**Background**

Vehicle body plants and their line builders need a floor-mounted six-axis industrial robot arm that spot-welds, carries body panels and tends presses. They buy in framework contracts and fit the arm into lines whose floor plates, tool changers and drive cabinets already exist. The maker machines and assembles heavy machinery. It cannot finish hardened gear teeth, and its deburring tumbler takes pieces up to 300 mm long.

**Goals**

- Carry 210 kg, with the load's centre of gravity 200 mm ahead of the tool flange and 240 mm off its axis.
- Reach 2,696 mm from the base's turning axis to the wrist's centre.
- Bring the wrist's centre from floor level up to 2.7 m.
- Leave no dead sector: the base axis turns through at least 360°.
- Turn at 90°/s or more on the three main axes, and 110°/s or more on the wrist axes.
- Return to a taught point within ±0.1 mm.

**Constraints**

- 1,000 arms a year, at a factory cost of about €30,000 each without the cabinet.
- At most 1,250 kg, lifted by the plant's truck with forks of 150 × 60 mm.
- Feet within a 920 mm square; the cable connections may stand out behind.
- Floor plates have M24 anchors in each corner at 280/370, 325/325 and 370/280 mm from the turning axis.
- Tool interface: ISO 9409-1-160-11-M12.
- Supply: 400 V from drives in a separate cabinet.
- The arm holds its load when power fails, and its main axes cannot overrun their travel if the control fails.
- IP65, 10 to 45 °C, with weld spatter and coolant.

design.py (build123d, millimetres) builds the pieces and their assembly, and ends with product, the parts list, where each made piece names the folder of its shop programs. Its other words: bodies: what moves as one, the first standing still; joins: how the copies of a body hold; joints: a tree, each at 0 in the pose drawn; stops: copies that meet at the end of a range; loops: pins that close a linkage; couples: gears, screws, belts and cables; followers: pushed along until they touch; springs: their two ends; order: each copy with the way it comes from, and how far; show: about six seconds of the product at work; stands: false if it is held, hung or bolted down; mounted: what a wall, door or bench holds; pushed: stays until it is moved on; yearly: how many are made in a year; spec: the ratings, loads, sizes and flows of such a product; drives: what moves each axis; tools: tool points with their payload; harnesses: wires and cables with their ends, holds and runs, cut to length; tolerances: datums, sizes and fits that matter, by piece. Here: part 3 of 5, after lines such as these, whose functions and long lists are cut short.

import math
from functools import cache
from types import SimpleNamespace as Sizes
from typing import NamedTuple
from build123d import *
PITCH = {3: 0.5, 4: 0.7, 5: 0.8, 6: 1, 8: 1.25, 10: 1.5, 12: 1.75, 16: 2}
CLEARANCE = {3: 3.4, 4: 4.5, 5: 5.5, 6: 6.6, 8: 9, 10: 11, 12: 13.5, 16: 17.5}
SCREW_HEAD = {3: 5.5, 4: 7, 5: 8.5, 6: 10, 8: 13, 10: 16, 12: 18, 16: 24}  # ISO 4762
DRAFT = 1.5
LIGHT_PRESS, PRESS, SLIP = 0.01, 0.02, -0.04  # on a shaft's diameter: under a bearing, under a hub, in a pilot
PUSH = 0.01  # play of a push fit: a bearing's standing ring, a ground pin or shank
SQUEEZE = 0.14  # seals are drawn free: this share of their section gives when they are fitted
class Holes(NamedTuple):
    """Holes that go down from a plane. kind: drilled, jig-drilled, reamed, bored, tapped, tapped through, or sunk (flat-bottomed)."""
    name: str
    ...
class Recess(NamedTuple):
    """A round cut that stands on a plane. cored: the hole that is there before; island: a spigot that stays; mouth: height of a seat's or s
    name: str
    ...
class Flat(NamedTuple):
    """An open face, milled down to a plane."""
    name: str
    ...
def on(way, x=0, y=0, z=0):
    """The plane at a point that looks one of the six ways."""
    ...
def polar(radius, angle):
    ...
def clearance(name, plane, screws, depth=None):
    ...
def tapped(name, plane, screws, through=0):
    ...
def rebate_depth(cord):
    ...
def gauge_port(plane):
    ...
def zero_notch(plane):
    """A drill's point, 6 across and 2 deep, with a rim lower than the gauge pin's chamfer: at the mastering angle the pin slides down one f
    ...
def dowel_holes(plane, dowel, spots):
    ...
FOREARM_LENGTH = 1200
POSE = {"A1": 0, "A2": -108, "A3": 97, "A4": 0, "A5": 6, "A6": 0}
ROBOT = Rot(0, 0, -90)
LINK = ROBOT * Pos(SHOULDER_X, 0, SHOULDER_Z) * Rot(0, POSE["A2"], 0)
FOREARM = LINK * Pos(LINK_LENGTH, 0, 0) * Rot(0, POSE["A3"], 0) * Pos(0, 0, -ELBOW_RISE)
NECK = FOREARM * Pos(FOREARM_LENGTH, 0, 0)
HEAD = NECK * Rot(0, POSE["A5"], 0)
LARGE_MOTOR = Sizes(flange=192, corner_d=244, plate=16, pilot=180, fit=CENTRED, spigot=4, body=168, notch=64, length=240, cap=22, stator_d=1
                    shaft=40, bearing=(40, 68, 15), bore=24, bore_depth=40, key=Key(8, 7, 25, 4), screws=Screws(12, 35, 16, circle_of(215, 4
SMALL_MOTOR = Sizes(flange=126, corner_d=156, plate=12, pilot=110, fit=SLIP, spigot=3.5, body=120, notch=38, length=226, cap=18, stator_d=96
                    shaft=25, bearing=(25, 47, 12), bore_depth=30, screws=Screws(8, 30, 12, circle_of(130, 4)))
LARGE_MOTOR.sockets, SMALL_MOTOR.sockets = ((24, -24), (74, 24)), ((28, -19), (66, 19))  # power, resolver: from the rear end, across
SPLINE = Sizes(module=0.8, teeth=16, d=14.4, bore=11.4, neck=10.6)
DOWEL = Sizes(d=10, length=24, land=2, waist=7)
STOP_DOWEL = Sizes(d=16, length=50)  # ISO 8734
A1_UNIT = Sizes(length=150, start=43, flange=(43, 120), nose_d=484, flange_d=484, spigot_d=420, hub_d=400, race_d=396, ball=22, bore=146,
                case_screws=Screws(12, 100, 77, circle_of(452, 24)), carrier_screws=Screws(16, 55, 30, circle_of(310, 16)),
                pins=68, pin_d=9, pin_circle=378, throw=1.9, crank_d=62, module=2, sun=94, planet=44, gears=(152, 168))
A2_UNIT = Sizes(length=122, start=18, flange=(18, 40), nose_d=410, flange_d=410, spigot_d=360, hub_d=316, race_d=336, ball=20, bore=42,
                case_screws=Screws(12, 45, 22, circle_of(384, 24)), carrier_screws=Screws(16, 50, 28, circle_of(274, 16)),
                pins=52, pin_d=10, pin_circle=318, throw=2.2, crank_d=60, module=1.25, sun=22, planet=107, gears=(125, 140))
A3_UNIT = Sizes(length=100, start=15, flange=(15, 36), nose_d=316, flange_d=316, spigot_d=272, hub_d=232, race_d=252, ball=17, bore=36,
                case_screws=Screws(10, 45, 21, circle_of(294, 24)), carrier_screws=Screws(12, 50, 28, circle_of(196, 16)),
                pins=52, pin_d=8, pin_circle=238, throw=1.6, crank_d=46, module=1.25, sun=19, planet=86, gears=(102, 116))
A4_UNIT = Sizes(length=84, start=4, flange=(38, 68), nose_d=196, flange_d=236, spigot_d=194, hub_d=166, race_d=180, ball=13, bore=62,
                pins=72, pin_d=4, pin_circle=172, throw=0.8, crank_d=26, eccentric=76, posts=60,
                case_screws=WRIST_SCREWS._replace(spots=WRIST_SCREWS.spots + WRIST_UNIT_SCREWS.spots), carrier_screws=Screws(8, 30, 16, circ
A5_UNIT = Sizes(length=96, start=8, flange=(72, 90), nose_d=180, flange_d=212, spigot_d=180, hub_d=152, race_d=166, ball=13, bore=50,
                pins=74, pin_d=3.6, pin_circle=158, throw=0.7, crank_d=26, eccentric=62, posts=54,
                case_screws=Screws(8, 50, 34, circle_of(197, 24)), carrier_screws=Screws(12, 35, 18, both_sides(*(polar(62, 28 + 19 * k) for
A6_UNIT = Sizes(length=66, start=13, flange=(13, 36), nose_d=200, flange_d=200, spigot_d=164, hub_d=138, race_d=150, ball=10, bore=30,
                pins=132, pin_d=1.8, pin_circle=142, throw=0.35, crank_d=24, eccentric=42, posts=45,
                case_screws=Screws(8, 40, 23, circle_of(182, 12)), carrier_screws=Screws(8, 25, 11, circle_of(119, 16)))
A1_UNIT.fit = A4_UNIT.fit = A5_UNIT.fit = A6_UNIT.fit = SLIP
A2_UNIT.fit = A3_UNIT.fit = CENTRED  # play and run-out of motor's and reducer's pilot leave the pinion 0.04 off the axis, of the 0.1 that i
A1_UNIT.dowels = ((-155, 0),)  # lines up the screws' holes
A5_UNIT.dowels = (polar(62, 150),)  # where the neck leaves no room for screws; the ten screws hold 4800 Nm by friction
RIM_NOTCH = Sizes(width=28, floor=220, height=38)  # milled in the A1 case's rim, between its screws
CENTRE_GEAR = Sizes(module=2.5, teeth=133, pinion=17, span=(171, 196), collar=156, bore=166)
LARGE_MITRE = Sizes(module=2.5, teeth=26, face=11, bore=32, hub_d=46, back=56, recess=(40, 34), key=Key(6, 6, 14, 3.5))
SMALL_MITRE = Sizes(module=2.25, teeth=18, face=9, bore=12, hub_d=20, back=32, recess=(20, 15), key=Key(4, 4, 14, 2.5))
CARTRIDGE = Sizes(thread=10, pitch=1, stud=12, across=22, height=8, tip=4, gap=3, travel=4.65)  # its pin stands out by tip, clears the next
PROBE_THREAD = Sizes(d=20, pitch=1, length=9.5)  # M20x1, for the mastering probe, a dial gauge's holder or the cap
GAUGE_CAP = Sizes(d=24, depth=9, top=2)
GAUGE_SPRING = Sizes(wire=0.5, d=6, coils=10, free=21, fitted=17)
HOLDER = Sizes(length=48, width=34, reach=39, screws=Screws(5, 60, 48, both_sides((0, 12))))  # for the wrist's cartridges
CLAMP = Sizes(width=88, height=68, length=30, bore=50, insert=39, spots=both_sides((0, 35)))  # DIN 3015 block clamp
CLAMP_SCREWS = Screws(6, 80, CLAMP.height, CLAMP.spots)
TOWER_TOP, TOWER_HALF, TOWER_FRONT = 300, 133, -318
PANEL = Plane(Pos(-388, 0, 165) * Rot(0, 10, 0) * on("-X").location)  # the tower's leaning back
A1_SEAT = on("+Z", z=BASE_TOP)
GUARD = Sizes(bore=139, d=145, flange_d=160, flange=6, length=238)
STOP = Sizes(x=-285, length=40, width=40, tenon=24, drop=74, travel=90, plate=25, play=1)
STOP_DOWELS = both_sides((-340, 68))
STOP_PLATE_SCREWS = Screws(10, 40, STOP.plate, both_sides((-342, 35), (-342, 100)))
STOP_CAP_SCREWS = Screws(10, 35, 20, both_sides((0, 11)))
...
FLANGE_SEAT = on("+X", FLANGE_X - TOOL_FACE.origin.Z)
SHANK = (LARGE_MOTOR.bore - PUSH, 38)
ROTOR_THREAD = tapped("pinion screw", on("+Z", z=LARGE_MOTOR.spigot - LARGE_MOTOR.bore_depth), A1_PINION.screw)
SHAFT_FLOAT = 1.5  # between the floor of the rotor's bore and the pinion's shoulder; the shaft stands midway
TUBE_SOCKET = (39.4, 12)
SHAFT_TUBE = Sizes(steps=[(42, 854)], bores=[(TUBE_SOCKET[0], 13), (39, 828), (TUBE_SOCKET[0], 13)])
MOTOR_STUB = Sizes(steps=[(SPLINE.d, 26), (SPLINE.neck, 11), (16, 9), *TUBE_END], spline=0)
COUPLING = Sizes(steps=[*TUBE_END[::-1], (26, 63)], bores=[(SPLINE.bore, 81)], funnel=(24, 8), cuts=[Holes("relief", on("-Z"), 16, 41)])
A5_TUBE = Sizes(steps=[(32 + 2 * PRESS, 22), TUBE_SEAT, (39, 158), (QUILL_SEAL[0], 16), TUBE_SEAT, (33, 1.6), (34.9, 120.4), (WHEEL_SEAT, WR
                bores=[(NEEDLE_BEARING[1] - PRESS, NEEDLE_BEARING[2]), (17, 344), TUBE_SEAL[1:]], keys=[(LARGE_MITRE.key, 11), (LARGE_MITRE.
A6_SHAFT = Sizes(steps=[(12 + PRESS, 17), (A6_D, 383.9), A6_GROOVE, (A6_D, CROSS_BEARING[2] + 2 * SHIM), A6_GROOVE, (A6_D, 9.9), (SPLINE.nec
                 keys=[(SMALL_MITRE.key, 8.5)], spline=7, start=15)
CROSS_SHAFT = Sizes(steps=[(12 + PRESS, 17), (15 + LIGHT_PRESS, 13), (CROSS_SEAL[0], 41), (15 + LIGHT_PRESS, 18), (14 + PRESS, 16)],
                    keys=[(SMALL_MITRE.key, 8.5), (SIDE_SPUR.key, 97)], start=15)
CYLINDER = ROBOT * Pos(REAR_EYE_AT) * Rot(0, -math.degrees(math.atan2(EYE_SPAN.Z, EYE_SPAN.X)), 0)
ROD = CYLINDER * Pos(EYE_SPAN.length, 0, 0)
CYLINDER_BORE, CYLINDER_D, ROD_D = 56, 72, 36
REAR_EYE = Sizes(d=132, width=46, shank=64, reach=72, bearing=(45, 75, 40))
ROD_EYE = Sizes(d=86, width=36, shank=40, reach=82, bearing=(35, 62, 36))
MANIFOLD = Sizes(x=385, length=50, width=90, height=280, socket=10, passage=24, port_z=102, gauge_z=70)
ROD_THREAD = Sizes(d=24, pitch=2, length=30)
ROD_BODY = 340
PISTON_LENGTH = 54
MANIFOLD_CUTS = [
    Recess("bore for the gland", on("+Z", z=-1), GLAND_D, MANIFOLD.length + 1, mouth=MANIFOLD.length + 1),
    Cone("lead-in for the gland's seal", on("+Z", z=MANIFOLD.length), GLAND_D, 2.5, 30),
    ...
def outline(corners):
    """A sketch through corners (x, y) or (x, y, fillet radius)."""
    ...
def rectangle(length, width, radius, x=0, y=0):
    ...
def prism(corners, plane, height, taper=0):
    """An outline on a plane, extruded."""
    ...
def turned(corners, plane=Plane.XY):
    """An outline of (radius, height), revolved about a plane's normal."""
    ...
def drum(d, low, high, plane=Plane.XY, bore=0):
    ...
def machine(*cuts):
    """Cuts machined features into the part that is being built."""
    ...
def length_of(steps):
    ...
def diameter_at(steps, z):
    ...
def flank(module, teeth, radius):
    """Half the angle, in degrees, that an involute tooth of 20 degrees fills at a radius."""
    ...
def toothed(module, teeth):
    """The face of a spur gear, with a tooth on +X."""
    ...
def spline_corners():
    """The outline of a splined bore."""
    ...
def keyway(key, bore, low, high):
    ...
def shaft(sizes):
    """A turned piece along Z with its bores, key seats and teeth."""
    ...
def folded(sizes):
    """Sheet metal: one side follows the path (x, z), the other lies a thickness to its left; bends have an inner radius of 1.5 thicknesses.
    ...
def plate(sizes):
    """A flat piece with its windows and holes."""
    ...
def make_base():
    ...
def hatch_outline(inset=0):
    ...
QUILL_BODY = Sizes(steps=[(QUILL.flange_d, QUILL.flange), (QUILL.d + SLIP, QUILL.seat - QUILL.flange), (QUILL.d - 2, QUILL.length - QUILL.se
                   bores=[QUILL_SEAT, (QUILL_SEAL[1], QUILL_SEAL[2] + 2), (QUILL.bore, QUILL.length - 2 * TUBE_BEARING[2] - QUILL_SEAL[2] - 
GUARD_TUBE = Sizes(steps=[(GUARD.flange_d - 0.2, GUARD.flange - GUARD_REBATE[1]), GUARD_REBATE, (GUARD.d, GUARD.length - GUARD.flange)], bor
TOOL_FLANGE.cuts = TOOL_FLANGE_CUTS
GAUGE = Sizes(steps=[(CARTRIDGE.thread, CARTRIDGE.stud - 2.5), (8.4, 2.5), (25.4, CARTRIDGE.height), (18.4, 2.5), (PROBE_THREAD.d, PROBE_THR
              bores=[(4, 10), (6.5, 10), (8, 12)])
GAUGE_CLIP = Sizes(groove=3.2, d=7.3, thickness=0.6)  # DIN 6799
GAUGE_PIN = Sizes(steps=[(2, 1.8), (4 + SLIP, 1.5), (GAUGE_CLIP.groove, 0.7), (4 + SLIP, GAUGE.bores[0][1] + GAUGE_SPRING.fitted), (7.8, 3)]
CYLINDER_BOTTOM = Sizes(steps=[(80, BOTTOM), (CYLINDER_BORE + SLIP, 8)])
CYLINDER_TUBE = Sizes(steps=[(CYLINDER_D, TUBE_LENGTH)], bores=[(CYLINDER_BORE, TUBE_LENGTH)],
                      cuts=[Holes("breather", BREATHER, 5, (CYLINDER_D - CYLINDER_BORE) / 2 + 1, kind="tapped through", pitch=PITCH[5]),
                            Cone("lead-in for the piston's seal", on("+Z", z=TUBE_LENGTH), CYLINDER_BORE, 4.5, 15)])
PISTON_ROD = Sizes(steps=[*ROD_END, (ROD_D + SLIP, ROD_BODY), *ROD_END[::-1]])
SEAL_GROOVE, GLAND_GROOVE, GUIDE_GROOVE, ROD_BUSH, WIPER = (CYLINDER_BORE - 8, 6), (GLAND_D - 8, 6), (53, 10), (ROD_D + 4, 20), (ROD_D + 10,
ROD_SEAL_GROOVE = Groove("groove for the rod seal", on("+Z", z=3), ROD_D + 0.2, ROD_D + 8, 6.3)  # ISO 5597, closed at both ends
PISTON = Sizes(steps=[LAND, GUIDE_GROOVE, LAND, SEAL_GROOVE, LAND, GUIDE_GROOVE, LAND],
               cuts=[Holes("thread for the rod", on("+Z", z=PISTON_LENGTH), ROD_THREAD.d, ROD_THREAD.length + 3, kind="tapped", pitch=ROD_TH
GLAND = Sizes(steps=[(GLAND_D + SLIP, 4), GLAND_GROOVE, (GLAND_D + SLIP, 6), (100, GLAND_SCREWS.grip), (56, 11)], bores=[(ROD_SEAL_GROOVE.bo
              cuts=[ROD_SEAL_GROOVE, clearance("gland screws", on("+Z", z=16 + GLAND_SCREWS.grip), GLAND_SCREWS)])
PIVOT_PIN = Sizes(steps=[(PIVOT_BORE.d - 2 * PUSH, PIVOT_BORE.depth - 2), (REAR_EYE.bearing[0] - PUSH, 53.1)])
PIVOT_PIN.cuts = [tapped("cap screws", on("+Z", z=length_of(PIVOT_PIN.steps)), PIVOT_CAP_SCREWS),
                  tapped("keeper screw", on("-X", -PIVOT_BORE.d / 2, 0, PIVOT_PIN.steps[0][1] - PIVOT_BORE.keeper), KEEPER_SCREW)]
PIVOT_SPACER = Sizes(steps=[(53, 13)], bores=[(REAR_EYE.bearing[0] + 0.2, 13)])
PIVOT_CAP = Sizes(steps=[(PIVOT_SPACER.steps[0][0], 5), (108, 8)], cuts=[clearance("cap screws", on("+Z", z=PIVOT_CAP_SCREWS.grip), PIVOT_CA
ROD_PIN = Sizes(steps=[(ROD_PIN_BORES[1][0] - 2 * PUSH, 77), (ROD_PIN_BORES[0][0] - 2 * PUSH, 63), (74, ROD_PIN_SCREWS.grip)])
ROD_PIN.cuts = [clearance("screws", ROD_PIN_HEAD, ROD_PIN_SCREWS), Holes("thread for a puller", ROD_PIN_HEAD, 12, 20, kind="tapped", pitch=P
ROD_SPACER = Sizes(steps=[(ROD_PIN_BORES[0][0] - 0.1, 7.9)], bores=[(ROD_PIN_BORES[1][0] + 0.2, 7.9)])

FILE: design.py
def make_motor_stub():
    return shaft(MOTOR_STUB)


def make_coupling():
    length, (mouth, depth) = length_of(COUPLING.steps), COUPLING.funnel
    with BuildPart() as part:
        add(shaft(COUPLING))
        add(turned([(0, length - depth), (SPLINE.bore / 2, length - depth), (mouth / 2, length), (0, length)]), mode=Mode.SUBTRACT)
        add(prism(spline_corners(), Plane.XY, length), mode=Mode.SUBTRACT)
    return part.part


def make_a5_tube():
    return shaft(A5_TUBE)

def make_a6_shaft():
    return shaft(A6_SHAFT)


def make_cross_shaft():
    return shaft(CROSS_SHAFT)


def make_quill():
    return shaft(QUILL_BODY)


def make_guard_tube():
    return shaft(GUARD_TUBE)


def make_tool_flange():
    return shaft(TOOL_FLANGE)


def make_gauge_cartridge():
    with BuildPart() as part:
        add(shaft(GAUGE))
        add(hexagon(CARTRIDGE.across, 0, length_of(GAUGE.steps)), mode=Mode.INTERSECT)
    return part.part


def make_gauge_pin():
    return shaft(GAUGE_PIN)


def make_gauge_spring():
    return drum(GAUGE_SPRING.d, 0, GAUGE_SPRING.fitted, bore=GAUGE_SPRING.d - 2 * GAUGE_SPRING.wire)


def make_cylinder_bottom():
    return shaft(CYLINDER_BOTTOM)


def make_cylinder_tube():
    return shaft(CYLINDER_TUBE)


def make_piston_rod():
    return shaft(PISTON_ROD)


def make_piston():
    return shaft(PISTON)


def make_gland():
    return shaft(GLAND)


def make_pivot_pin():
    return shaft(PIVOT_PIN)


def make_pivot_spacer():
    return shaft(PIVOT_SPACER)


def make_pivot_cap():
    return shaft(PIVOT_CAP)


def make_rod_pin():
    return shaft(ROD_PIN)


def make_rod_spacer():
    return shaft(ROD_SPACER)


# ---------------------------------------------------------------- milled pieces: outlines, each with the height that it rises to


def layered(layers, cuts):
    with BuildPart() as part:
        for sketch, top in layers:
            extrude(sketch, amount=top)
        machine(*cuts)
    return part.part


def eye_layers(eye):
    with BuildSketch() as sketch:
        Circle(eye.d / 2)
        Rectangle(eye.reach, eye.shank, align=(Align.MIN, Align.CENTER))
        fillet(sketch.vertices().filter_by_position(Axis.X, 1, eye.reach - 1), 12)
    return [(sketch.sketch, eye.width)]


REAR_EYE_CUTS = [Recess("seat of the bearing", on("+Z", z=-1), REAR_EYE.bearing[1] - 2 * PRESS, REAR_EYE.width + 1, mouth=REAR_EYE.width + 1)]
ROD_EYE_CUTS = [Recess("seat of the bearing", on("+Z", z=-1), ROD_EYE.bearing[1] - 2 * PRESS, ROD_EYE.width + 1, mouth=ROD_EYE.width + 1),
                Holes("thread for the rod", on("+X", ROD_EYE.reach, 0, ROD_EYE.width / 2), ROD_THREAD.d, ROD_THREAD.length + 3, kind="tapped", pitch=ROD_THREAD.pitch)]


def make_rear_eye():
    return layered(eye_layers(REAR_EYE), REAR_EYE_CUTS)


def make_rod_eye():
    return layered(eye_layers(ROD_EYE), ROD_EYE_CUTS)


def manifold_layers():
    return [(outline([(-MANIFOLD.height / 2, -24, 8), (-MANIFOLD.height / 2, 24, 8), (-90, MANIFOLD.width / 2, 20), (90, MANIFOLD.width / 2, 20),
                      (MANIFOLD.height / 2, 24, 8), (MANIFOLD.height / 2, -24, 8), (90, -MANIFOLD.width / 2, 20), (-90, -MANIFOLD.width / 2, 20)]), MANIFOLD.length)]


def make_manifold():
    return layered(manifold_layers(), MANIFOLD_CUTS)


def dog_layers():
    rim, floor, half = A1_UNIT.flange_d / 2, RIM_NOTCH.floor + DOG.play, (RIM_NOTCH.width - DOG.play) / 2
    side = [(floor, half, 2), (rim + 3, half, DOG.blend), (DOG.outer, DOG.half, DOG.blend), (DOG.reach, DOG.half, 2)]
    finger = outline(side + [(x, -y, radius) for x, y, radius in side[::-1]])
    with BuildSketch() as foot:
        with Locations((DOG.outer - DOG.bow, 0)):
            Circle(DOG.bow)
        Polygon((0, 0), polar(400, -DOG.sweep), polar(400, DOG.sweep), align=None, mode=Mode.INTERSECT)
        add(outline(rectangle(80, 2 * DOG.half, 2, DOG.reach - 40)))
        fillet([v for v in foot.vertices() if abs(v.X - DOG.outer) < 2], DOG.blend)
        Circle(DOG.inner, mode=Mode.SUBTRACT)
        Rectangle(2 * DOG.back, 2 * DOG.outer, mode=Mode.SUBTRACT)
    with BuildSketch() as keys:
        add(finger)
        with Locations(Rot(0, 0, DOG.key_angle), Rot(0, 0, -DOG.key_angle)):
            add(outline(rectangle(rim - floor, 2 * half, 2, (rim + floor) / 2)))
    return [(foot.sketch, DOG.plate), (keys.sketch, DOG.plate + DOG.key), (finger, DOG.height)]


DOG_CUTS = [clearance("A1 case screws", on("+Z", z=DOG.plate), DOG_SCREWS, DOG.plate), Holes("buffer studs", DOG_BUFFERS[0], 8, 2 * DOG.half, kind="tapped through", pitch=PITCH[8]),
            zero_notch(A1_NOTCH)]


def make_stop_dog():
    return layered(dog_layers(), DOG_CUTS)


def stop_layers():
    return [(outline(rectangle(STOP.width, STOP.length, 4)), STOP.drop - STOP.play), (outline(rectangle(STOP.tenon, STOP.length, 4)), STOP.drop + STOP.plate)]


STOP_CUTS = [tapped("cap screws", on("+Z", z=STOP.drop + STOP.plate), STOP_CAP_SCREWS)]


def make_trailing_stop():
    return layered(stop_layers(), STOP_CUTS)


def holder_layers():
    return [(outline(rectangle(HOLDER.length, HOLDER.width, 1, HOLDER.length / 2)), CARTRIDGE.stud)]


HOLDER_GAUGE = on("+Z", HOLDER.reach, 0, CARTRIDGE.stud)
HOLDER_CUTS = [gauge_port(HOLDER_GAUGE), clearance("screws", on("+X", HOLDER.length, 0, CARTRIDGE.stud / 2), HOLDER.screws)]


def make_gauge_holder():
    return layered(holder_layers(), HOLDER_CUTS)


# ---------------------------------------------------------------- sheet metal, converter box, boards

STOP_PLATE = Sizes(corners=rectangle(116, 2 * TOWER_HALF - 8, 10, -304), thickness=STOP.plate, windows=[rectangle(STOP.tenon + STOP.play, STOP.length + 2 * STOP.travel, 3, STOP.x)],
                   cuts=[clearance("screws", on("+Z", z=STOP.plate), STOP_PLATE_SCREWS), dowel_holes(on("+Z", z=STOP.plate), STOP_DOWEL, STOP_DOWELS)._replace(depth=STOP.plate + 1)])
STOP_CAP = Sizes(corners=rectangle(STOP.width, STOP.length, 4), thickness=STOP_CAP_SCREWS.grip, cuts=[clearance("screws", on("+Z", z=STOP_CAP_SCREWS.grip), STOP_CAP_SCREWS)])
TRAY_EDGE = [(-412, 130, 8), (-328, 130, 10), (-272, 262, 300), (-178, 409, 10), (178, 409, 10), (272, 262, 300), (328, 130, 10), (370, 130, 8)]  # closes the base between its feet
CABLE_TRAY, GLIDE_LINER = (Sizes(corners=TRAY_EDGE + [(x, -y, radius) for x, y, radius in TRAY_EDGE[::-1]], thickness=sheet,
                                 cuts=[clearance("screws", on("+Z", z=sheet), TRAY_SCREWS)]) for sheet in (TRAY_SHEET, TRAY_LINER))
LID_PORTS = tuple((x + RDC.board_x, y) for x, y in RDC_SOCKETS)
RDC_LID = Sizes(corners=rectangle(RDC.length, RDC.width, 8), thickness=RDC.lid,
                cuts=[clearance("screws", on("+Z", z=RDC.lid), RDC_LID_SCREWS), Holes("sockets", on("+Z", z=RDC.lid), RDC.socket + 0.5, RDC.lid + 1, LID_PORTS)])
RDC_GASKET = Sizes(corners=rectangle(RDC.length + 2, RDC.width + 2, 9), thickness=RDC.gasket, windows=[rectangle(RDC.length - 2 * RDC.wall - 4, RDC.width - 2 * RDC.wall - 4, 8)],
                   cuts=[clearance("screws", on("+Z", z=RDC.gasket), RDC_LID_SCREWS)])
BOX_SIDE = [(BOX.height / 2, 0), (BOX.height / 2, BOX.depth), (BOX.height / 2 - BOX.lip, BOX.depth)]
CONNECTOR_BOX = Sizes(path=[(-x, z) for x, z in BOX_SIDE[::-1]] + BOX_SIDE, sheet=BOX.sheet, width=BOX.width, windows=[rectangle(*BOX_WINDOW, 12)],
                      cuts=[clearance("screws into the base", on("+Z", z=BOX.sheet), BOX_SCREWS),
                            Holes("rivet bushes", Plane(Pos(0, 0, BOX.depth) * Rot(0, 0, 90)), RIVET_BUSH.shank, BOX.sheet + 2, BOX_LID_SCREWS.spots, "reamed")])
BOX_END = Sizes(corners=rectangle(BOX.height, BOX.depth, 2.5 * BOX.sheet), thickness=BOX.sheet, cuts=[])  # welded tight over each open side
BOX_GASKET = Sizes(corners=rectangle(BOX.width + 9, BOX.height - 14, 4), thickness=BOX.gasket, windows=[rectangle(BOX.width - 14, BOX.height - 2 * BOX.lip, 6)],
                   cuts=[Holes("rivet bushes", on("+Z", z=BOX.gasket), RIVET_BUSH.shank + 1, BOX.gasket + 1, BOX_LID_SCREWS.spots)])
LID_SIDE = [(BOX.width / 2 + 10, 2 - BOX.depth), (BOX.width / 2 + 10, BOX.lid)]
CONNECTOR_LID = Sizes(path=LID_SIDE + [(-x, z) for x, z in LID_SIDE[::-1]], sheet=BOX.lid, width=BOX.height, windows=[rectangle(112, 35, 3, *MOTOR_INLET)],
                      cuts=[clearance("screws", on("+Z", z=BOX.lid), BOX_LID_SCREWS), clearance("motor inlet screws", on("+Z", *MOTOR_INLET, BOX.lid), INLET_SCREWS),
                            Holes("data inlet", on("+Z", *DATA_INLET, BOX.lid), 20.2, BOX.lid + 1), Holes("earth stud", on("+Z", *EARTH_STUD, BOX.lid), 8.2, BOX.lid + 1)])
HATCH_COVER = Sizes(corners=hatch_outline(), thickness=HATCH.cover, cuts=[clearance("screws", on("+Z", z=HATCH.cover), HATCH_SCREWS)])
HATCH_GASKET = Sizes(corners=hatch_outline(), thickness=HATCH.gasket, windows=[hatch_outline(HATCH.rim)], cuts=[clearance("screws", on("+Z", z=HATCH.gasket), HATCH_SCREWS)])
BRACKET_CLAMPS = [Plane(Pos(x, y, BRACKET_SCREWS.grip) * Rot(0, 0, heading)) for x, y, heading in ((0, -60, -90), (75, -227, -25))]
HOSE_BRACKET = Sizes(corners=[(-48, -80, 20), (-25, -110, 30), (-25, -205, 60), (70, -280, 8), (110, -191, 8), (23, -151, 30), (23, -110, 30), (48, -80, 20),
                              (48, 17, 8), (-15, 17, 8), (-15, -40, 8), (-48, -40, 8)], thickness=BRACKET_SCREWS.grip,
                     cuts=[clearance("screws", on("+Z", z=BRACKET_SCREWS.grip), BRACKET_SCREWS),
                           *[tapped("clamp screws", plane, CLAMP_SCREWS, through=BRACKET_SCREWS.grip) for plane in BRACKET_CLAMPS]])


def make_stop_plate():
    return plate(STOP_PLATE)


def make_stop_cap():
    return plate(STOP_CAP)


def make_cable_tray():
    return plate(CABLE_TRAY)


def make_glide_liner():
    return plate(GLIDE_LINER)


def make_converter_gasket():
    return plate(RDC_GASKET)


def make_converter_lid():
    return plate(RDC_LID)


def make_connector_box():
    return folded(CONNECTOR_BOX)


def make_connector_lid():
    return folded(CONNECTOR_LID)


def make_connector_box_side():
    return plate(BOX_END)


def make_connector_gasket():
    return plate(BOX_GASKET)


def make_hatch_cover():
    return plate(HATCH_COVER)


def make_hatch_gasket():
    return plate(HATCH_GASKET)


def make_hose_bracket():
    return plate(HOSE_BRACKET)


BOARD_SEATS = [(on("+Z", RDC.board_x, 0, RDC.post), BOARD_SCREWS), (on("+Z", RDC.memory_x, 0, RDC.post), MEMORY_SCREWS)]
CONVERTER_BOX_CUTS = [
    Flat("rim", on("+Z", z=RDC.depth), RDC.length + 10, RDC.width + 10, 2),
    *[Holes("tops of the posts", plane.offset(2), 12, 2, screws.spots, "sunk") for plane, screws in BOARD_SEATS],
    *[tapped("board screws", plane, screws) for plane, screws in BOARD_SEATS],
    tapped("lid screws", on("+Z", z=RDC.depth), RDC_LID_SCREWS),
    clearance("screws into the column", on("+Z", z=RDC.floor), RDC_SCREWS),
]


@cache
def converter_box_casting():
    with BuildPart() as part:
        rim = on("+Z", z=RDC.depth + 2)
        add(prism(rectangle(RDC.length, RDC.width, 8), rim, -RDC.depth - 2, DRAFT))
        add(prism(rectangle(RDC.length - 2 * RDC.wall, RDC.width - 2 * RDC.wall, 5), rim, RDC.floor - RDC.depth - 2, DRAFT), mode=Mode.SUBTRACT)
        for plane, screws in BOARD_SEATS:
            add([turned([(0, RDC.floor - RDC.post), (5, RDC.floor - RDC.post), (4, 2), (0, 2)], Plane(plane.location * Pos(x, y))) for x, y in screws.spots])
    return part.part


def make_converter_box():
    with BuildPart() as part:
        add(converter_box_casting())
        machine(*CONVERTER_BOX_CUTS)
    return part.part


def bare_board(size, screws):
    return plate(Sizes(corners=rectangle(*size, 2), thickness=screws.grip, cuts=[Holes("screws", on("+Z", z=screws.grip), 3.2, 3, screws.spots)]))


def make_converter_board():
    return bare_board(RDC.board, BOARD_SCREWS)


def make_memory_board():
    return bare_board(RDC.memory, MEMORY_SCREWS)


# ---------------------------------------------------------------- bought pieces


@cache
def cap_screw(size, length):
    head = SCREW_HEAD[size] / 2
    with BuildPart() as part:
        add(turned([(0, -length), (size / 2 - 0.5, -length), (size / 2, 0.5 - length), (size / 2, 0), (head, 0), (head, 0.9 * size), (head - 0.1 * size, size), (0, size)]))
        with BuildSketch(on("+Z", z=size)):
            RegularPolygon(0.42 * size, 6, major_radius=False)
        extrude(amount=-0.55 * size, mode=Mode.SUBTRACT)
    return part.part


def hexagon(across, low, high, bore=0):
    with BuildPart() as part:
        with BuildSketch(on("+Z", z=low)):
            RegularPolygon(across / 2, 6, major_radius=False)
            if bore:
                Circle(bore / 2, mode=Mode.SUBTRACT)
        extrude(amount=high - low)
    return part.part


@cache
def oil_plug(size):
    return drum(size, -plug_length(size), 0) - hexagon(size / 2, -4, 0)


def plug_length(size):
    return 10 if size > 10 else 7


@cache
def parallel_key(key):
    with BuildPart() as part:
        with BuildSketch():
            SlotOverall(key.length, key.width)
        extrude(amount=key.height)
        chamfer(part.faces().sort_by(Axis.Z)[0].edges() + part.faces().sort_by(Axis.Z)[-1].edges(), 0.3 if key.width > 4 else 0.2)
    return part.part


def raceway(d, outer, width, play=0):
    """Radius of an inner ring's rim, and the corners of its groove."""
    rim, depth = d / 2 + 0.14 * (outer - d) + play, 0.06 * (outer - d)
    return rim, [(rim - depth * down, width / 2 + depth * along) for down, along in ((0, -2), (1, -1), (1, 1), (0, 2))]


@cache
def inner_ring(d, outer, width):
    rim, groove = raceway(d, outer, width)
    return turned([(d / 2, 0), (rim, 0), *groove, (rim, width), (d / 2, width)])


@cache
def outer_ring(d, outer, width):
    """With its balls and shields."""
    (inside, balls), race = raceway(d, outer, width, 0.03), (outer - 0.28 * (outer - d)) / 2
    return turned([(inside, 0.4), (race, 0.4), (race, 0), (outer / 2, 0), (outer / 2, width), (race, width), (race, width - 0.4), (inside, width - 0.4), *balls[::-1]])


def seal_ring(section, d, outer, width):
    """section: corners as shares of the gap between shaft and bore, and of the width."""
    return turned([((d + a * (outer - d)) / 2, b * width) for a, b in section])


@cache
def lip_seal(d, outer, width):
    section = [(0.93, 0), (1, 0.1), (1, 0.9), (0.93, 1), (0.72, 1), (0.72, 0.28), (0.36, 0.28), (0.36, 0.95), (0.23, 0.95), (-SQUEEZE, 0.76), (-SQUEEZE, 0.68), (0.2, 0.28), (0.2, 0)]
    return seal_ring(section, d, outer, width)


@cache
def twin_seal(d, outer, width):
    """A lip faces each of two oil chambers."""
    half = [(1, 0.9), (0.93, 1), (0.72, 1), (0.72, 0.6), (0.36, 0.6), (0.36, 0.96), (0.23, 0.96), (-SQUEEZE, 0.84), (-SQUEEZE, 0.79), (0.2, 0.58)]
    return seal_ring(half + [(a, 1 - b) for a, b in half[::-1]], d, outer, width)


def shaft_circlip(groove, thickness, lug, width, hole, gap):
    """DIN 471, sprung into its groove."""
    inner, across = groove / 2, gap / 2 + hole
    with BuildPart() as ring:
        with BuildSketch() as flat:
            with Locations((0, 0.2 * width)):
                Circle(inner + 0.8 * width)
            with Locations((-across, -0.6 * inner), (across, -0.6 * inner)):
                Rectangle(2 * hole, inner + lug, align=(Align.CENTER, Align.MAX))
            Circle(inner + lug, mode=Mode.INTERSECT)
            Circle(inner, mode=Mode.SUBTRACT)
            Rectangle(gap, inner + 2 * lug, align=(Align.CENTER, Align.MAX), mode=Mode.SUBTRACT)
            fillet(flat.vertices(), 0.15 * width)
            with Locations(*[(side * across, -math.sqrt((inner + lug - hole) ** 2 - across ** 2)) for side in (-1, 1)]):
                Circle(hole / 2, mode=Mode.SUBTRACT)
        extrude(amount=thickness)
    return ring.part


def bore_circlip(groove, thickness, lug, width, hole, gap):
    """DIN 472, sprung into its groove."""
    outer, across = groove / 2, gap / 2 + hole
    turn = math.asin(across / (outer - lug + hole))
    with BuildPart() as ring:
        with BuildSketch() as flat:
            Circle(outer + width)
            with Locations((0, -0.2 * width)):
                Circle(outer - 0.8 * width, mode=Mode.SUBTRACT)
            with Locations(Rot(0, 0, math.degrees(turn)) * Pos(-gap / 4, -outer)):
                Rectangle(2 * hole + gap / 2, 2 * lug)
            mirror(about=Plane.YZ)
            Circle(outer, mode=Mode.INTERSECT)
            Rectangle(gap, 2 * outer, align=(Align.CENTER, Align.MAX), mode=Mode.SUBTRACT)
            fillet(flat.vertices(), 0.2 * width)
            with Locations(*[(side * across, -across / math.tan(turn)) for side in (-1, 1)]):
                Circle(hole / 2, mode=Mode.SUBTRACT)
        extrude(amount=thickness)
    return ring.part


@cache
def buffer(d, height, stud):
    return turned([(0, -1.25 * stud), (stud / 2, -1.25 * stud), (stud / 2, 0), (d / 2, 0), (d / 2, height, 3), (0, height)])


@cache
def clamp_insert():
    return drum(CLAMP.bore, -CLAMP.length / 2, CLAMP.length / 2, on("+X", z=CLAMP.height / 2), CLAMP.insert)


def hose_clamp(inserts=0):
    with BuildPart() as part:
        with BuildSketch(on("+X", -CLAMP.length / 2, 0, CLAMP.height / 2)):
            RectangleRounded(CLAMP.height, CLAMP.width, 3)
        extrude(amount=CLAMP.length)
        r, half = CLAMP.bore / 2, CLAMP.length / 2
        add(turned([(0, -half), (r + 3, -half), (r, 5 - half), (r, half - 5), (r + 3, half), (0, half)], on("+X", z=CLAMP.height / 2)), mode=Mode.SUBTRACT)
        for d, height in ((CLAMP_SCREWS.size, CLAMP.height), (CLEARANCE[CLAMP_SCREWS.size], CLAMP.height - inserts)):
            add([drum(d, 0, height, on("+Z", x, y)) for x, y in CLAMP.spots], mode=Mode.SUBTRACT)
    return part.part


def motor_stations(motor):
    """Where, behind the flange, the front bearing, the stator's two ends, the brake's two ends and the rear bearing lie."""
    return [-round(share * motor.length) for share in (0.1, 0.18, 0.64, 0.7, 0.86, 0.98)]


def motor_housing(motor):
    """An AC servo's housing: Z points out of its flange."""
    front, _, _, _, brake_end, rear = motor_stations(motor)
    d, outer, width = motor.bearing
    with BuildPart() as part:
        with BuildSketch():
            Rectangle(motor.flange, motor.flange)
            Circle(motor.corner_d / 2, mode=Mode.INTERSECT)
        extrude(amount=-motor.plate)
        for start, end, slim in ((0, 0.2, 0), (0.2, 0.55, 1.5), (0.55, 0.74, 0), (0.74, 0.76, 1.5), (0.76, 1, 0)):  # end shields, stator pack, brake housing
            half, notch = motor.body / 2 - slim, motor.notch - slim
            quarter = [(half, 4 - notch), (half, notch - 4), (half - 4, notch), (notch, notch), (notch, half - 4)]
            corners = [tuple(Vector(c).rotate(Axis.Z, 90 * k))[:2] for k in range(4) for c in quarter]
            add(prism(corners, on("+Z", z=-start * motor.length), (start - end) * motor.length))
        add(turned([(0, -motor.length - motor.cap), (0.24 * motor.body, -motor.length - motor.cap, 4), (0.27 * motor.body, -motor.length), (0, -motor.length)]))
        add(drum(motor.pilot + motor.fit, 0, motor.spigot))
        room = [(d / 2 + 1, motor.spigot), (d / 2 + 1, front + width), (outer / 2, front + width), (outer / 2, front), (motor.stator_d / 2, front),
                (motor.stator_d / 2, brake_end), (outer / 2, brake_end), (outer / 2, rear), (22, rear), (22, 3 - motor.length - motor.cap)]
        add(turned([(0, motor.spigot), *room, (0, room[-1][1])]), mode=Mode.SUBTRACT)
        add([drum(CLEARANCE[motor.screws.size], -motor.plate, 0, on("+Z", x, y)) for x, y in motor.screws.spots], mode=Mode.SUBTRACT)
    return part.part


def motor_stator(motor):
    _, start, end, *_ = motor_stations(motor)
    inner, outer = motor.rotor_d / 2 + 0.8, motor.stator_d / 2
    return turned([(inner, start), (inner + 3, start), (inner + 3, start + 11, 4), (outer - 5, start + 11, 4), (outer - 5, start), (outer, start),
                   (outer, end), (outer - 5, end), (outer - 5, end - 11, 4), (inner + 3, end - 11, 4), (inner + 3, end), (inner, end)])


def motor_rotor(motor):
    front, start, end, _, _, rear = motor_stations(motor)
    r, tail = motor.shaft / 2, 5 - motor.length - motor.cap
    with BuildPart() as part:
        add(turned([(0, motor.spigot), (r, motor.spigot), (r, front), (r + 3, front), (r + 3, start), (motor.rotor_d / 2, start), (motor.rotor_d / 2, end),
                    (r, end), (r, rear), (10, rear), (10, tail), (0, tail)]))
        if motor is LARGE_MOTOR:
            add(drum(motor.bore, motor.spigot - motor.bore_depth, motor.spigot), mode=Mode.SUBTRACT)
            add(keyway(motor.key, motor.bore, motor.spigot - motor.bore_depth, motor.spigot), mode=Mode.SUBTRACT)
            machine(ROTOR_THREAD)
        else:
            add(prism(spline_corners(), on("+Z", z=motor.spigot), -motor.bore_depth), mode=Mode.SUBTRACT)
    return part.part


def motor_brake(motor):
    _, _, _, start, end, _ = motor_stations(motor)
    inner, outer = motor.shaft / 2 + 0.3, motor.stator_d / 2
    return turned([(inner, start), (outer - 12, start), (outer - 12, start - 10), (outer, start - 10), (outer, end), (inner + 12, end), (inner + 12, start - 10), (inner, start - 10)])


def motor_resolver(motor):
    return drum(44, 5 - motor.length - motor.cap, -motor.length, bore=20.6)


def ball_ring(d, outer, width):
    """A bearing inside a bought unit: both rings and the row of balls."""
    ring = (outer - d) / 8
    with BuildPart() as part:
        with BuildSketch(Plane.XZ):
            with Locations((d / 2 + ring / 2 + 0.03, width / 2), (outer / 2 - ring / 2, width / 2)):
                Rectangle(ring, width)
            with Locations(((d + outer) / 4, width / 2)):
                RegularPolygon(1.4 * ring, 8)
        revolve(axis=Axis.Z)
    return part.part


def motor_socket(socket):
    r = (socket.d + 1) / 2
    with BuildPart() as part:
        add(prism(rectangle(socket.foot, socket.foot, 3), Plane.XY, 4))
        add(turned([(0, 4), (r, 4), (r, socket.rise + r, r / 2), (0, socket.rise + r)]))
        add(drum(socket.d, 0, socket.reach, on("+X", z=socket.rise)))
    return part.part


def main_bearings(unit):
    """Where a reducer's two angular-contact bearings begin."""
    return unit.start + 10, unit.length - unit.ball


def main_bearing(unit):
    return ball_ring(unit.race_d - 2 * unit.ball, unit.race_d, unit.ball)


def seal_land(unit):
    return min(unit.hub_d, unit.race_d - 12)


def output_seal(unit):
    return lip_seal(seal_land(unit), unit.race_d, 8)


def two_stage(unit):
    return hasattr(unit, "planet")


def crank_radius(unit):
    """Where cranks and posts pass through the discs."""
    return unit.module * (unit.sun + unit.planet) / 2 if two_stage(unit) else unit.posts


def disc_stack(unit):
    """Thickness of the cycloid discs, and where each begins."""
    first, second = main_bearings(unit)
    thickness = (second - first - unit.ball - 6) / 2
    return thickness, (first + unit.ball + 2, second - 2 - thickness)


def reducer_case(unit):
    first, second = main_bearings(unit)
    low, high = unit.flange
    ring = unit.pin_circle / 2
    nose = [((unit.nose_d + unit.fit) / 2, z) for z in (unit.start, low)] * (low > unit.start)
    with BuildPart() as part:
        add(turned([(unit.race_d / 2, unit.start), *nose, (unit.flange_d / 2, low), (unit.flange_d / 2, high), ((unit.spigot_d + unit.fit) / 2, high),
                    ((unit.spigot_d + unit.fit) / 2, unit.length), (unit.race_d / 2, unit.length), (unit.race_d / 2, second), (ring, second),
                    (ring, first + unit.ball), (unit.race_d / 2, first + unit.ball)]))
        with BuildSketch(on("+Z", z=low)):
            with Locations(*unit.case_screws.spots):
                Circle(CLEARANCE[unit.case_screws.size] / 2)
        extrude(amount=high - low, mode=Mode.SUBTRACT)
        with BuildSketch(on("+Z", z=first + unit.ball)):
            with PolarLocations(ring, unit.pins):
                Circle(unit.pin_d / 2)
        extrude(amount=second - first - unit.ball)
        if unit is A1_UNIT:
            with BuildSketch(on("+Z", z=low)):
                with PolarLocations(unit.flange_d / 2, len(unit.case_screws.spots)):
                    Rectangle(unit.flange_d - 2 * RIM_NOTCH.floor, RIM_NOTCH.width)
            extrude(amount=RIM_NOTCH.height, mode=Mode.SUBTRACT)
        if unit is A4_UNIT:
            machine(A4_HOLDER_THREADS)
    return part.part


def carrier_thread_depth(unit):
    return unit.carrier_screws.length - unit.carrier_screws.grip + 2


def reducer_carrier(unit):
    """Two flanges joined by posts."""
    first, second = main_bearings(unit)
    seat, land, bore = unit.race_d / 2 - unit.ball, seal_land(unit) / 2, unit.bore / 2
    hub = (unit.hub_d + unit.fit) / 2
    with BuildPart() as part:
        add(turned([(bore, 0), (hub, 0), (hub, unit.start - 0.4), (land, unit.start - 0.4), (land, first), (seat, first), (seat, unit.length), (bore, unit.length)]))
        with BuildSketch():
            with Locations(*unit.carrier_screws.spots):
                Circle(unit.carrier_screws.size / 2)
        extrude(amount=carrier_thread_depth(unit), mode=Mode.SUBTRACT)
        with BuildSketch(on("+Z", z=first + unit.ball + 1)):
            Circle(unit.race_d / 2)
            with PolarLocations(crank_radius(unit), 3 if two_stage(unit) else 6, 60):
                Circle(unit.crank_d / 2 - unit.throw - (1 if two_stage(unit) else 0.05), mode=Mode.SUBTRACT)
        extrude(amount=second - first - unit.ball - 2, mode=Mode.SUBTRACT)
        if two_stage(unit):
            with BuildSketch(on("+Z", z=first)):
                with PolarLocations(crank_radius(unit), 3):
                    Circle(unit.crank_d / 4 + 0.03)
            extrude(amount=unit.length, mode=Mode.SUBTRACT)
        if unit is A1_UNIT:  # the collar that the centre gear runs on, and the drain
            top = CENTRE_GEAR.span[1]
            add([drum(CENTRE_GEAR.collar, unit.length, top + 0.2, bore=unit.bore), drum(CENTRE_GEAR.bore + 6, top + 0.2, top + 4, bore=unit.bore)])
            add(drum(DRAIN.d, 0, first, on("+Z", DRAIN.x, DRAIN.y)), mode=Mode.SUBTRACT)
        for spot in getattr(unit, "dowels", ()):
            add(drum(DOWEL.d + 2 * PUSH, 0, DOWEL.length / 2 + 2, on("+Z", *spot)), mode=Mode.SUBTRACT)
        if unit in (A3_UNIT, A6_UNIT):  # closed toward the outside
            add(drum(unit.bore, 0, 8))
    return part.part


def eccentrics(unit, d, turn=0):
    """Two, half a turn apart."""
    thickness, starts = disc_stack(unit)
    return [drum(d - 0.06, z - 0.8, z + thickness + 0.8, on("+Z", *polar(side * unit.throw, turn))) for z, side in zip(starts, (1, -1))]


def reducer_input(unit, sizes, turn=0):
    with BuildPart() as part:
        add(eccentrics(unit, unit.eccentric, turn))
        add(drum(unit.bore - 2, 0, unit.length), mode=Mode.SUBTRACT)
        add(Pos(0, 0, sizes.start) * shaft(sizes))
    return part.part


def reducer_crank(unit):
    with BuildPart() as part:
        add(drum(unit.crank_d / 2, main_bearings(unit)[0] + 0.2, unit.gears[0]))
        add(eccentrics(unit, unit.crank_d))
        extrude(on("+Z", z=unit.gears[0]) * toothed(unit.module, unit.planet), amount=unit.gears[1] - unit.gears[0])
    return part.part


def cycloid_disc(unit):
    """One lobe fewer than the case has pins; cranks and posts pass through its six holes in turn."""
    def rim(lobes):
        angle = 360 * lobes / (unit.pins - 1)
        pin, crank = Vector(polar(unit.pin_circle / 2, angle)), Vector(polar(unit.throw, unit.pins * angle))
        return pin - crank - (pin - crank * unit.pins).normalized() * (unit.pin_d / 2 + 0.12 + 0.08 * unit.throw)

    arcs = ((-0.06, 0, 0.06), (0.06, 0.19, 0.32), (0.32, 0.5, 0.68), (0.68, 0.81, 0.94))  # hollow, flank, crest, flank
    with BuildPart() as part:
        with BuildSketch():
            add(Face(Wire([Edge.make_three_point_arc(*(rim(k + share) for share in arc)) for k in range(unit.pins - 1) for arc in arcs])))
            Circle(unit.bore / 2 + unit.throw + 2 if two_stage(unit) else unit.eccentric / 2, mode=Mode.SUBTRACT)
            with PolarLocations(crank_radius(unit), 6):
                Circle(unit.crank_d / 2, mode=Mode.SUBTRACT)
        extrude(amount=disc_stack(unit)[0])
    return part.part


def centre_gear():
    low, high = CENTRE_GEAR.span
    with BuildPart() as part:
        extrude(Pos(0, 0, A1_UNIT.gears[0] - 1.8) * Rot(0, 0, 180 / A1_UNIT.sun) * toothed(A1_UNIT.module, A1_UNIT.sun), amount=low - A1_UNIT.gears[0] + 1.8)
        extrude(Pos(0, 0, low) * toothed(CENTRE_GEAR.module, CENTRE_GEAR.teeth), amount=high - low)
        add(drum(CENTRE_GEAR.bore, 0, high), mode=Mode.SUBTRACT)
    return part.part


# Input shafts of the wrist's reducers, and where each begins
A4_INPUT = Sizes(steps=[(A4_UNIT.bore - 0.06, 74), (56, 4), (50 + 2 * PRESS, 18)], bores=[(38, 96)], keys=[(LARGE_MITRE.key, 87)], start=10)
A5_INPUT = Sizes(steps=[(32 + 2 * PRESS, 22), (44, 2), (A5_UNIT.bore - 0.06, 94)], bores=[(12, 118)], keys=[(LARGE_MITRE.key, 11)], start=-24)
A6_INPUT = Sizes(steps=[(A6_UNIT.bore - 0.06, 57.8), (20, 24), (12 + PRESS, 17)], keys=[(SMALL_MITRE.key, 90.3)], start=8.2)


def mitre_gear(gear):
    """A ground mitre gear: the cone's apex is the origin, the hub points to +Z."""
    m, cone = gear.module, gear.module * gear.teeth / math.sqrt(2)

    def spot(distance, height):
        """Radius and z of a point so far along the pitch cone, and so many modules above it."""
        rise = height * m * distance / cone
        return (distance + rise) / math.sqrt(2), (distance - rise) / math.sqrt(2)

    def gap(distance):
        virtual, side = gear.teeth * math.sqrt(2), []
        for height in (-1.25, -0.6, 0, 0.6, 1.3):
            along, across = polar(cone + height * m, 180 / virtual - flank(m, virtual, cone + height * m) + 0.15)
            radius, z = spot(distance, (along - cone) / m)
            side.append((radius, across * distance / cone, z))
        return Wire.make_polygon(side + [(x, -y, z) for x, y, z in side[::-1]])

    toe, (recess_d, recess_z) = cone - gear.face, gear.recess
    heel, inner = spot(cone, -2), spot(toe, -1.6)
    with BuildPart() as part:
        add(turned([(gear.bore / 2, recess_z), (recess_d / 2, recess_z), inner, spot(toe, 1), spot(cone, 1), heel, (gear.hub_d / 2, heel[1] + 3),
                    (gear.hub_d / 2, gear.back), (gear.bore / 2, gear.back)]))
        one = Solid.make_loft([gap(toe - 1), gap(cone + 1)], ruled=True)
        add([one.rotate(Axis.Z, (k + 0.5) * 360 / gear.teeth) for k in range(gear.teeth)], mode=Mode.SUBTRACT)
        add(keyway(gear.key, gear.bore, 0, gear.back), mode=Mode.SUBTRACT)
    return part.part


def accumulator():
    with BuildPart() as part:
        add(turned([(0, -14), (9, -14), (9, 0), (14, 0), (14, 24), (62, 34, 52), (62, 168, 52), (15, 178), (15, 194, 3), (0, 194)]))
        add(hexagon(32, 0, 14))
        add([drum(126, 97, 105), drum(125, 78, 81), drum(125, 121, 124)])  # the girth weld, and a bead on each side of it
        add(turned([(0, -14), (4, -14), (4, 32), (53, 42, 44), (53, 160, 44), (0, 170)]), mode=Mode.SUBTRACT)
    return part.part

def pressure_gauge():
    return turned([(0, -11), (6, -11), (6, 14), (26, 14, 3), (26, 38), (23, 38), (23, 36), (0, 36)]) + hexagon(17, 0, 10)


def o_ring(ring):
    with BuildPart() as part:
        Torus((ring.bore + ring.cord) / 2, ring.cord / 2)
    return part.part


def charging_valve():
    """A self-closing test coupling under its cap: the oil is filled, bled and let off here."""
    return turned([(0, -11), (6, -11), (6, 14), (10, 14), (10, 34, 2), (0, 34)]) + hexagon(17, 0, 9)


def pressure_plug(height):
    """The burst disc's holder, or the plain plug: a seal lies under the head."""
    return drum(18, -11, 0) + hexagon(24, 0, height)


def breather():
    return turned([(0, -6), (2.5, -6), (2.5, 3), (3.5, 3), (3, 9), (0, 9)]) + hexagon(8, 0, 3)


def dowel_pin(dowel):
    return shaft(Sizes(steps=[(dowel.d + LIGHT_PRESS, dowel.length)]))


def diamond_pin(dowel):
    """Its round half is pressed in; the other half is relieved, and bears on two lands that face along Y."""
    half, land, head = dowel.length / 2, dowel.land / 2, dowel.d + SLIP
    shoulder = math.sqrt(head ** 2 / 4 - land ** 2)
    side = [(land, -dowel.d), (land, -shoulder), (dowel.waist / 2, 0), (land, shoulder), (land, dowel.d)]
    with BuildPart() as part:
        add(shaft(Sizes(steps=[(dowel.d + LIGHT_PRESS, half), (head, half)])))
        with BuildSketch(on("+Z", z=half)):
            Circle(dowel.d)
            add(outline(side + [(-x, y) for x, y in side[::-1]]), mode=Mode.SUBTRACT)
        extrude(amount=half, mode=Mode.SUBTRACT)
    return part.part


def gauge_cap():
    """It screws down until the seal in its top lies on the cartridge's mouth."""
    r, bore = GAUGE_CAP.d / 2, PROBE_THREAD.d / 2
    return turned([(0, 0), (bore, 0), (bore, -GAUGE_CAP.depth), (r, -GAUGE_CAP.depth), (r, GAUGE_CAP.top, 1.5), (0, GAUGE_CAP.top)])


def gauge_clip():
    with BuildPart() as part:
        with BuildSketch():
            Circle(GAUGE_CLIP.d / 2)
            Circle(GAUGE_CLIP.groove / 2, mode=Mode.SUBTRACT)
            Rectangle(GAUGE_CLIP.d, 2.7, align=(Align.MAX, Align.CENTER), mode=Mode.SUBTRACT)
        extrude(amount=-GAUGE_CLIP.thickness)
    return part.part


# Where each cable leaves the connector box, and its size
ENTRY_HOLES = {**{f"A{k}": (-MOTOR_INLET[1], ENTRY_PITCH * (k - 3.5), CABLE_D[f"A{k}"]) for k in range(1, 7)}, "data": (-18, DATA_INLET[0], CABLE_D["signal"])}


def cable_entry():
    """Slit to each hole, so that it closes round the cables after their plugs have passed the window."""
    with BuildPart() as part:
        for lip, z, height in ((5, -6, 6), (0.3, 0, BOX.sheet), (3, BOX.sheet, 6)):
            add(prism(rectangle(BOX_WINDOW[0] + 2 * lip, BOX_WINDOW[1] + 2 * lip, 12 + lip), on("+Z", z=z), height))
        add([drum(d, -6, BOX.sheet + 6, on("+Z", x, y)) for x, y, d in ENTRY_HOLES.values()], mode=Mode.SUBTRACT)
    return part.part


def edge_protector():
    """Its round nose keeps the cables off the guard tube's rim."""
    r = GUARD.bore / 2 + 0.4
    return turned([(r - 4, -14, 2), (r, -14), (r, 0), (r + 4, 0), (r + 4, 8, 3), (r - 4, 8, 4.5)])


def port_grommet():
    """Slit from the side, so that it goes on after the plugs have passed."""
    r = PORT.d / 2 + SQUEEZE * 5
    with BuildPart() as part:
        add(turned([(0, -PORT.depth), (r - 2, -PORT.depth), (r, 3 - PORT.depth), (r, 0), (r + 4, 0), (r + 4, 3, 2), (0, 3)]))
        add([drum(d, -PORT.depth, 3, on("+Z", 0, y)) for y, d in PORT.cables], mode=Mode.SUBTRACT)
    return part.part


def rivet_bush():
    """Its serrated shank is pressed into the sheet from behind, and stops the lid on its gasket."""
    r, bore, under = RIVET_BUSH.shank / 2 + PRESS, BOX_LID_SCREWS.size / 2, -BOX.gap - BOX.sheet
    return turned([(bore, 0), (r, 0), (r, under), (RIVET_BUSH.d / 2, under), (RIVET_BUSH.d / 2, -RIVET_BUSH.length), (0, -RIVET_BUSH.length),
                   (0, -RIVET_BUSH.thread), (bore, -RIVET_BUSH.thread)])


def piston_seal(bore, groove):
    return drum(bore + SQUEEZE * (bore - groove[0]), 0.5, groove[1] - 0.5, bore=groove[0])


def rod_seal():
    """A U-cup whose lips face the oil; its back-up ring is set into the heel."""
    section = [(-SQUEEZE, 0.12), (0.05, 0), (0.25, 0), (0.42, 0.4), (0.58, 0.4), (0.75, 0), (0.92, 0), (1 + SQUEEZE / 2, 0.12), (1, 0.5), (1, 1), (0.01, 1), (0.01, 0.5)]
    return seal_ring(section, ROD_D + SLIP, ROD_SEAL_GROOVE.d, ROD_SEAL_GROOVE.width - 0.5)


def guide_ring():
    """A strip that is wrapped into its groove."""
    with BuildPart() as part:
        add(drum(CYLINDER_BORE + SLIP, 0.15, GUIDE_GROOVE[1] - 0.15, bore=GUIDE_GROOVE[0]))
        Box(CYLINDER_BORE, 2, 3 * GUIDE_GROOVE[1], align=(Align.MIN, Align.CENTER, Align.CENTER), mode=Mode.SUBTRACT)
    return part.part


def bellows():
    """Its collars are 0.6 under the gland's nose and the rod. Eight folds, 24 deep, unfold to 385 and are drawn out to 260 at most."""
    folds = [(46 if k % 2 else 22, 12 + 2.8 * k) for k in range(1, 16)]
    inside = [corner for r, z in folds[::-1] for corner in ([(38, z)] if r > 30 else [(20, z + 0.7), (20, z - 0.7)])]
    return turned([(27.7, 0), (31, 0), (31, 12), *folds, (21, 57), (21, 64), (17.7, 64), (17.7, 56), *inside, (27.7, 14)])


def motor_inlet():
    """Han 24 B bulkhead housing with six power modules."""
    with BuildPart() as part:
        add([prism(rectangle(140, 43, 4), Plane.XY, 10), prism(rectangle(120, 43, 4), Plane.XY, 29), prism(rectangle(111, 34, 3), Plane.XY, -8)])
        add(prism(rectangle(108, 32, 2), on("+Z", z=18), 11), mode=Mode.SUBTRACT)
        add([drum(CLEARANCE[INLET_SCREWS.size], 0, 10, on("+Z", x, y)) for x, y in INLET_SCREWS.spots], mode=Mode.SUBTRACT)
    return part.part


def data_inlet():
    return turned([(0, -12), (10, -12), (10, 0), (11.5, 0), (11.5, 24), (9, 24), (9, 10), (0, 10)]) + hexagon(26, 0, 5)


def converter_socket():
    """It stands on the board and seals against the lid from below; the cable's screen goes through its shell to lid and box."""
    r, seat = RDC.socket / 2, RDC.post + BOARD_SCREWS.grip - RDC.depth - RDC.gap
    return turned([(0, seat), (7.5, seat), (7.5, 0), (r, 0), (r, 14), (r - 1.5, 14), (r - 1.5, 13), (0, 13)])


# ---------------------------------------------------------------- places

A1_PLACE, A2_PLACE, A3_PLACE = ROBOT * A1_SEAT.location, ROBOT * A2_SEAT.location, LINK * A3_SEAT.location
A4_PLACE, A5_PLACE, A6_PLACE = FOREARM * A4_SEAT.location, NECK * A5_SEAT.location, HEAD * A6_SEAT.location
CASE_TURNS = {"A1": 0, "A2": -POSE["A2"], "A3": POSE["A3"], "A4": 0, "A5": POSE["A5"], "A6": 0}  # of each case against its carrier
MAIN_UNITS = {"A1": (A1_UNIT, A1_PLACE), "A2": (A2_UNIT, A2_PLACE), "A3": (A3_UNIT, A3_PLACE)}
UNITS = {**MAIN_UNITS, "A4": (A4_UNIT, A4_PLACE), "A5": (A5_UNIT, A5_PLACE), "A6": (A6_UNIT, A6_PLACE)}


def case_place(axis):
    return UNITS[axis][1] * Rot(0, 0, CASE_TURNS[axis])


def crank_places(axis):
    unit, place = UNITS[axis]
    return [place * Pos(*polar(crank_radius(unit), 120 * k)) * Rot(0, 0, unit.pins * CASE_TURNS[axis]) for k in range(3)]


def disc_places(axis):
    unit, place = UNITS[axis]
    return [place * Pos(*polar(unit.throw, unit.pins * CASE_TURNS[axis] + turn), z) * Rot(0, 0, turn) for z, turn in zip(disc_stack(unit)[1], (0, 180))]


def sun_turn(axis):
    """How a pinion stands in mesh with its three crank gears."""
    unit = UNITS[axis][0]
    return (180 * (unit.planet - 1) - unit.planet * unit.pins * CASE_TURNS[axis]) / unit.sun


def motor_on(frame, seat, turn=0):
    return frame * seat.location * Rot(180, 0, 0) * Rot(0, 0, turn)


def socket_places(place, motor, heading):
    """Power and resolver socket; heading 0 looks to the motor's rear."""
    return [place * Pos(motor.body / 2, across, along - motor.length) * Rot(0, 90, 0) * Rot(0, 0, heading) for along, across in motor.sockets]


LARGE_MOTORS = [motor_on(ROBOT, A1_MOTOR_SEAT, -90), motor_on(ROBOT, A2_MOTOR_SEAT, 180), motor_on(FOREARM, A3_MOTOR_SEAT, -90)]
LARGE_ROTORS = [motor_on(ROBOT, A1_MOTOR_SEAT), motor_on(ROBOT, A2_MOTOR_SEAT, sun_turn("A2")), motor_on(FOREARM, A3_MOTOR_SEAT, POSE["A3"] - sun_turn("A3"))]
SMALL_ROTORS = [motor_on(FOREARM, seat) for seat in (*REAR_MOTOR_SEATS, A6_MOTOR_SEAT)]
SMALL_MOTORS = [place * Rot(0, 0, -90) for place in SMALL_ROTORS]  # sockets to the left: the A6 motor's lie right under the hatch
LARGE_SOCKETS = [s for place, heading in zip(LARGE_MOTORS, (-90, 180, 90)) for s in socket_places(place, LARGE_MOTOR, heading)]
SMALL_SOCKETS = [s for place, heading in zip(SMALL_MOTORS, (180, 180, 0)) for s in socket_places(place, SMALL_MOTOR, heading)]
MAIN_PINIONS = [place * Pos(0, 0, LARGE_MOTOR.spigot - SHANK[1]) for place in LARGE_ROTORS]
SHAFT_LINES = [FOREARM * on("+X", 0, 0, z).location for z in (SHAFT_Z, -SHAFT_Z)]
MOTOR_STUBS = [line * Pos(0, 0, FOREARM_REAR + SMALL_MOTOR.spigot - SMALL_MOTOR.bore_depth + SHAFT_FLOAT / 2) for line in SHAFT_LINES]
SHAFT_TUBES = [place * Pos(0, 0, length_of(MOTOR_STUB.steps[:-1])) for place in MOTOR_STUBS]
COUPLINGS = [place * Pos(0, 0, length_of(SHAFT_TUBE.steps) - TUBE_SOCKET[1]) for place in SHAFT_TUBES]
WRIST_PINIONS = [line * Pos(0, 0, PINION_X) for line in SHAFT_LINES]
WRIST_LINE = FOREARM * on("+X").location
BACKWARD, LEFTWARD = NECK * on("-X").location, NECK * on("+Y").location  # from the wrist's centre
CROSS_LINES = [HEAD * plane.location * Rot(0, 0, side * POSE["A5"]) for plane, side in zip(CROSS_SHAFTS, (1, -1))]
A6_INPUT_PLACE = A6_PLACE * Rot(0, 0, -POSE["A5"])
FLANGE_PLACE = HEAD * FLANGE_SEAT.location
DRUM_COVER_PLACE = HEAD * A5_CASE_SEAT.location
CYLINDER_LINE, ROD_LINE = CYLINDER * on("+X").location, ROD * on("+X").location
MANIFOLD_PLACE = CYLINDER_LINE * Pos(0, 0, MANIFOLD.x)
GLAND_PLACE = MANIFOLD_PLACE * Pos(0, 0, MANIFOLD.length - length_of(GLAND.steps[:3]))
PISTON_PLACE = ROD_LINE * Pos(0, 0, -ROD_EYE.reach - ROD_BODY - PISTON_LENGTH)
PIVOT_PLACE = ROBOT * REAR_PIVOT.location
PIVOT_CAP_PLACE = PIVOT_PLACE * Pos(0, 0, PIVOT_PIN.steps[1][1])
REAR_BEARING_PLACE, ROD_BEARING_PLACE = (frame * on("-Y", 0, eye.bearing[2] / 2, 0).location for frame, eye in ((CYLINDER, REAR_EYE), (ROD, ROD_EYE)))
DOWEL_PLACES = [place * Pos(x, y) * Rot(0, 0, math.degrees(math.atan2(y, x))) for unit, place in (UNITS["A1"], UNITS["A5"]) for x, y in unit.dowels]
DOG_PLACE = ROBOT * Pos(0, 0, DOG_Z)
STOP_PLACE = ROBOT * Pos(STOP.x, 0, TOWER_TOP - STOP.drop)
BOX_PLACE = ROBOT * PANEL.location
LID_PLACE = BOX_PLACE * Pos(0, 0, BOX.depth + BOX.gap) * Rot(0, 0, 90)
BRACKET_PLACE = ROBOT * BRACKET_SEAT.location
RDC_PLACE = ROBOT * RDC_SEAT.location
CONVERTER_SOCKETS = [RDC_PLACE * Pos(x, y, RDC.depth + RDC.gap) for x, y in LID_PORTS]
HATCH_PLACE = FOREARM * HATCH_SEAT.location
TRAY_PLACE = ROBOT * TRAY_SEAT.location
CLAMPS = [frame * plane.location for frame, planes in ((ROBOT, [TUB_CLAMP]), (BRACKET_PLACE, BRACKET_CLAMPS), (FOREARM, FOREARM_CLAMPS)) for plane in planes]
INNER_CLAMPS = [ROBOT * BASE_CLAMP.location, *[LINK * plane.location for plane in LINK_CLAMPS]]
HOLDER_FEET = [FOREARM * Pos(FOREARM_LENGTH, 0, 0) * A4_HOLDER.location, NECK * A5_HOLDER.location, HEAD * A6_HOLDER.location]
HOLDER_PLACES = [foot * on("+X", z=CARTRIDGE.stud / 2).location.inverse() for foot in HOLDER_FEET]
GAUGE_PLACES = [ROBOT * BASE_GAUGE.location, ROBOT * COLUMN_GAUGE.location, LINK * LINK_GAUGE.location, *[place * HOLDER_GAUGE.location for place in HOLDER_PLACES]]
GAUGE_NOSES = [place * Pos(0, 0, -CARTRIDGE.stud) for place in GAUGE_PLACES]
BUFFER_PLACES = [frame * plane.location for frame, planes in ((DOG_PLACE, DOG_BUFFERS), (LINK, FOOT_BUFFERS), (FOREARM, ELBOW_BUFFERS)) for plane in planes]
MANIFOLD_PLUGS = [on(way, side * MANIFOLD.height / 2, 0, MANIFOLD.passage) for way, side in (("+X", 1), ("-X", -1))]
LARGE_PLUGS = [frame * plane.location for frame, planes in ((ROBOT, COLUMN_PLUGS), (LINK, [*LINK_PLUGS, LINK_DRAIN]), (ROBOT, [BASE_PLUG])) for plane in planes]
SMALL_PLUGS = [frame * plane.location for frame, planes in ((FOREARM, FOREARM_PLUGS + HOUSING_PLUGS), (DRUM_COVER_PLACE, DRUM_PLUGS), (HEAD, COVER_PLUGS + NOSE_PLUGS), (NECK, [NECK_PLUG]))
               for plane in planes]


def up(z):
    return Pos(0, 0, z)


def screwed(face, screws):
    """The screws of a pattern; face is where their tapped holes begin."""
    return [face * Pos(x, y, screws.grip) * cap_screw(screws.size, screws.length) for x, y in screws.spots]


def carrier_screwed(axis):
    unit, place = UNITS[axis]
    return screwed(place * Rot(180, 0, 0), unit.carrier_screws)


def key_on(place, sizes, k=0):
    key, z = sizes.keys[k]
    return place * on("+X", round(diameter_at(sizes.steps, z)) / 2 - key.depth, 0, z + getattr(sizes, "start", 0)).location * parallel_key(key)


def bearings_of(axis):
    ring = main_bearing(UNITS[axis][0])
    return [case_place(axis) * up(z) * ring for z in main_bearings(UNITS[axis][0])]


def motor_bearings(places, motor):
    ring = ball_ring(*motor.bearing)
    return [place * up(z) * ring for place in places for z in motor_stations(motor)[::5]]


def seated(frame, ring):
    return frame * ring.plane.location * up(-rebate_depth(ring.cord) / 2) * o_ring(ring)


def at_each(places, piece, z=0):
    return [place * up(z) * piece for place in places]


if __name__ == "__main__":
    tube_bearings = [BACKWARD * up(z) for z in (LARGE_MITRE.back, LARGE_MITRE.back + QUILL.length - TUBE_BEARING[2])]
    cross_bearings = [line * up(z) for line in CROSS_LINES for z in CROSS_BEARINGS]
    a6_bearing = WRIST_LINE * up(A6_BEARING_X)
    assembly = Compound(children=[
        ROBOT * make_base(),  # Base-1
        A1_PLACE * up(-GUARD.flange) * make_guard_tube(),  # Guard tube-1
        A1_PLACE * up(GUARD.length - GUARD.flange) * edge_protector(),  # Edge protector-1
        *at_each(DOWEL_PLACES, diamond_pin(DOWEL), -DOWEL.length / 2),  # Carrier dowel
        *at_each([ROBOT * Pos(spot) for spot in STOP_DOWELS], dowel_pin(STOP_DOWEL), TOWER_TOP - STOP_DOWEL.length / 2),  # Stop dowel
        ROBOT * up(TOWER_TOP) * make_stop_plate(),  # Stop plate-1
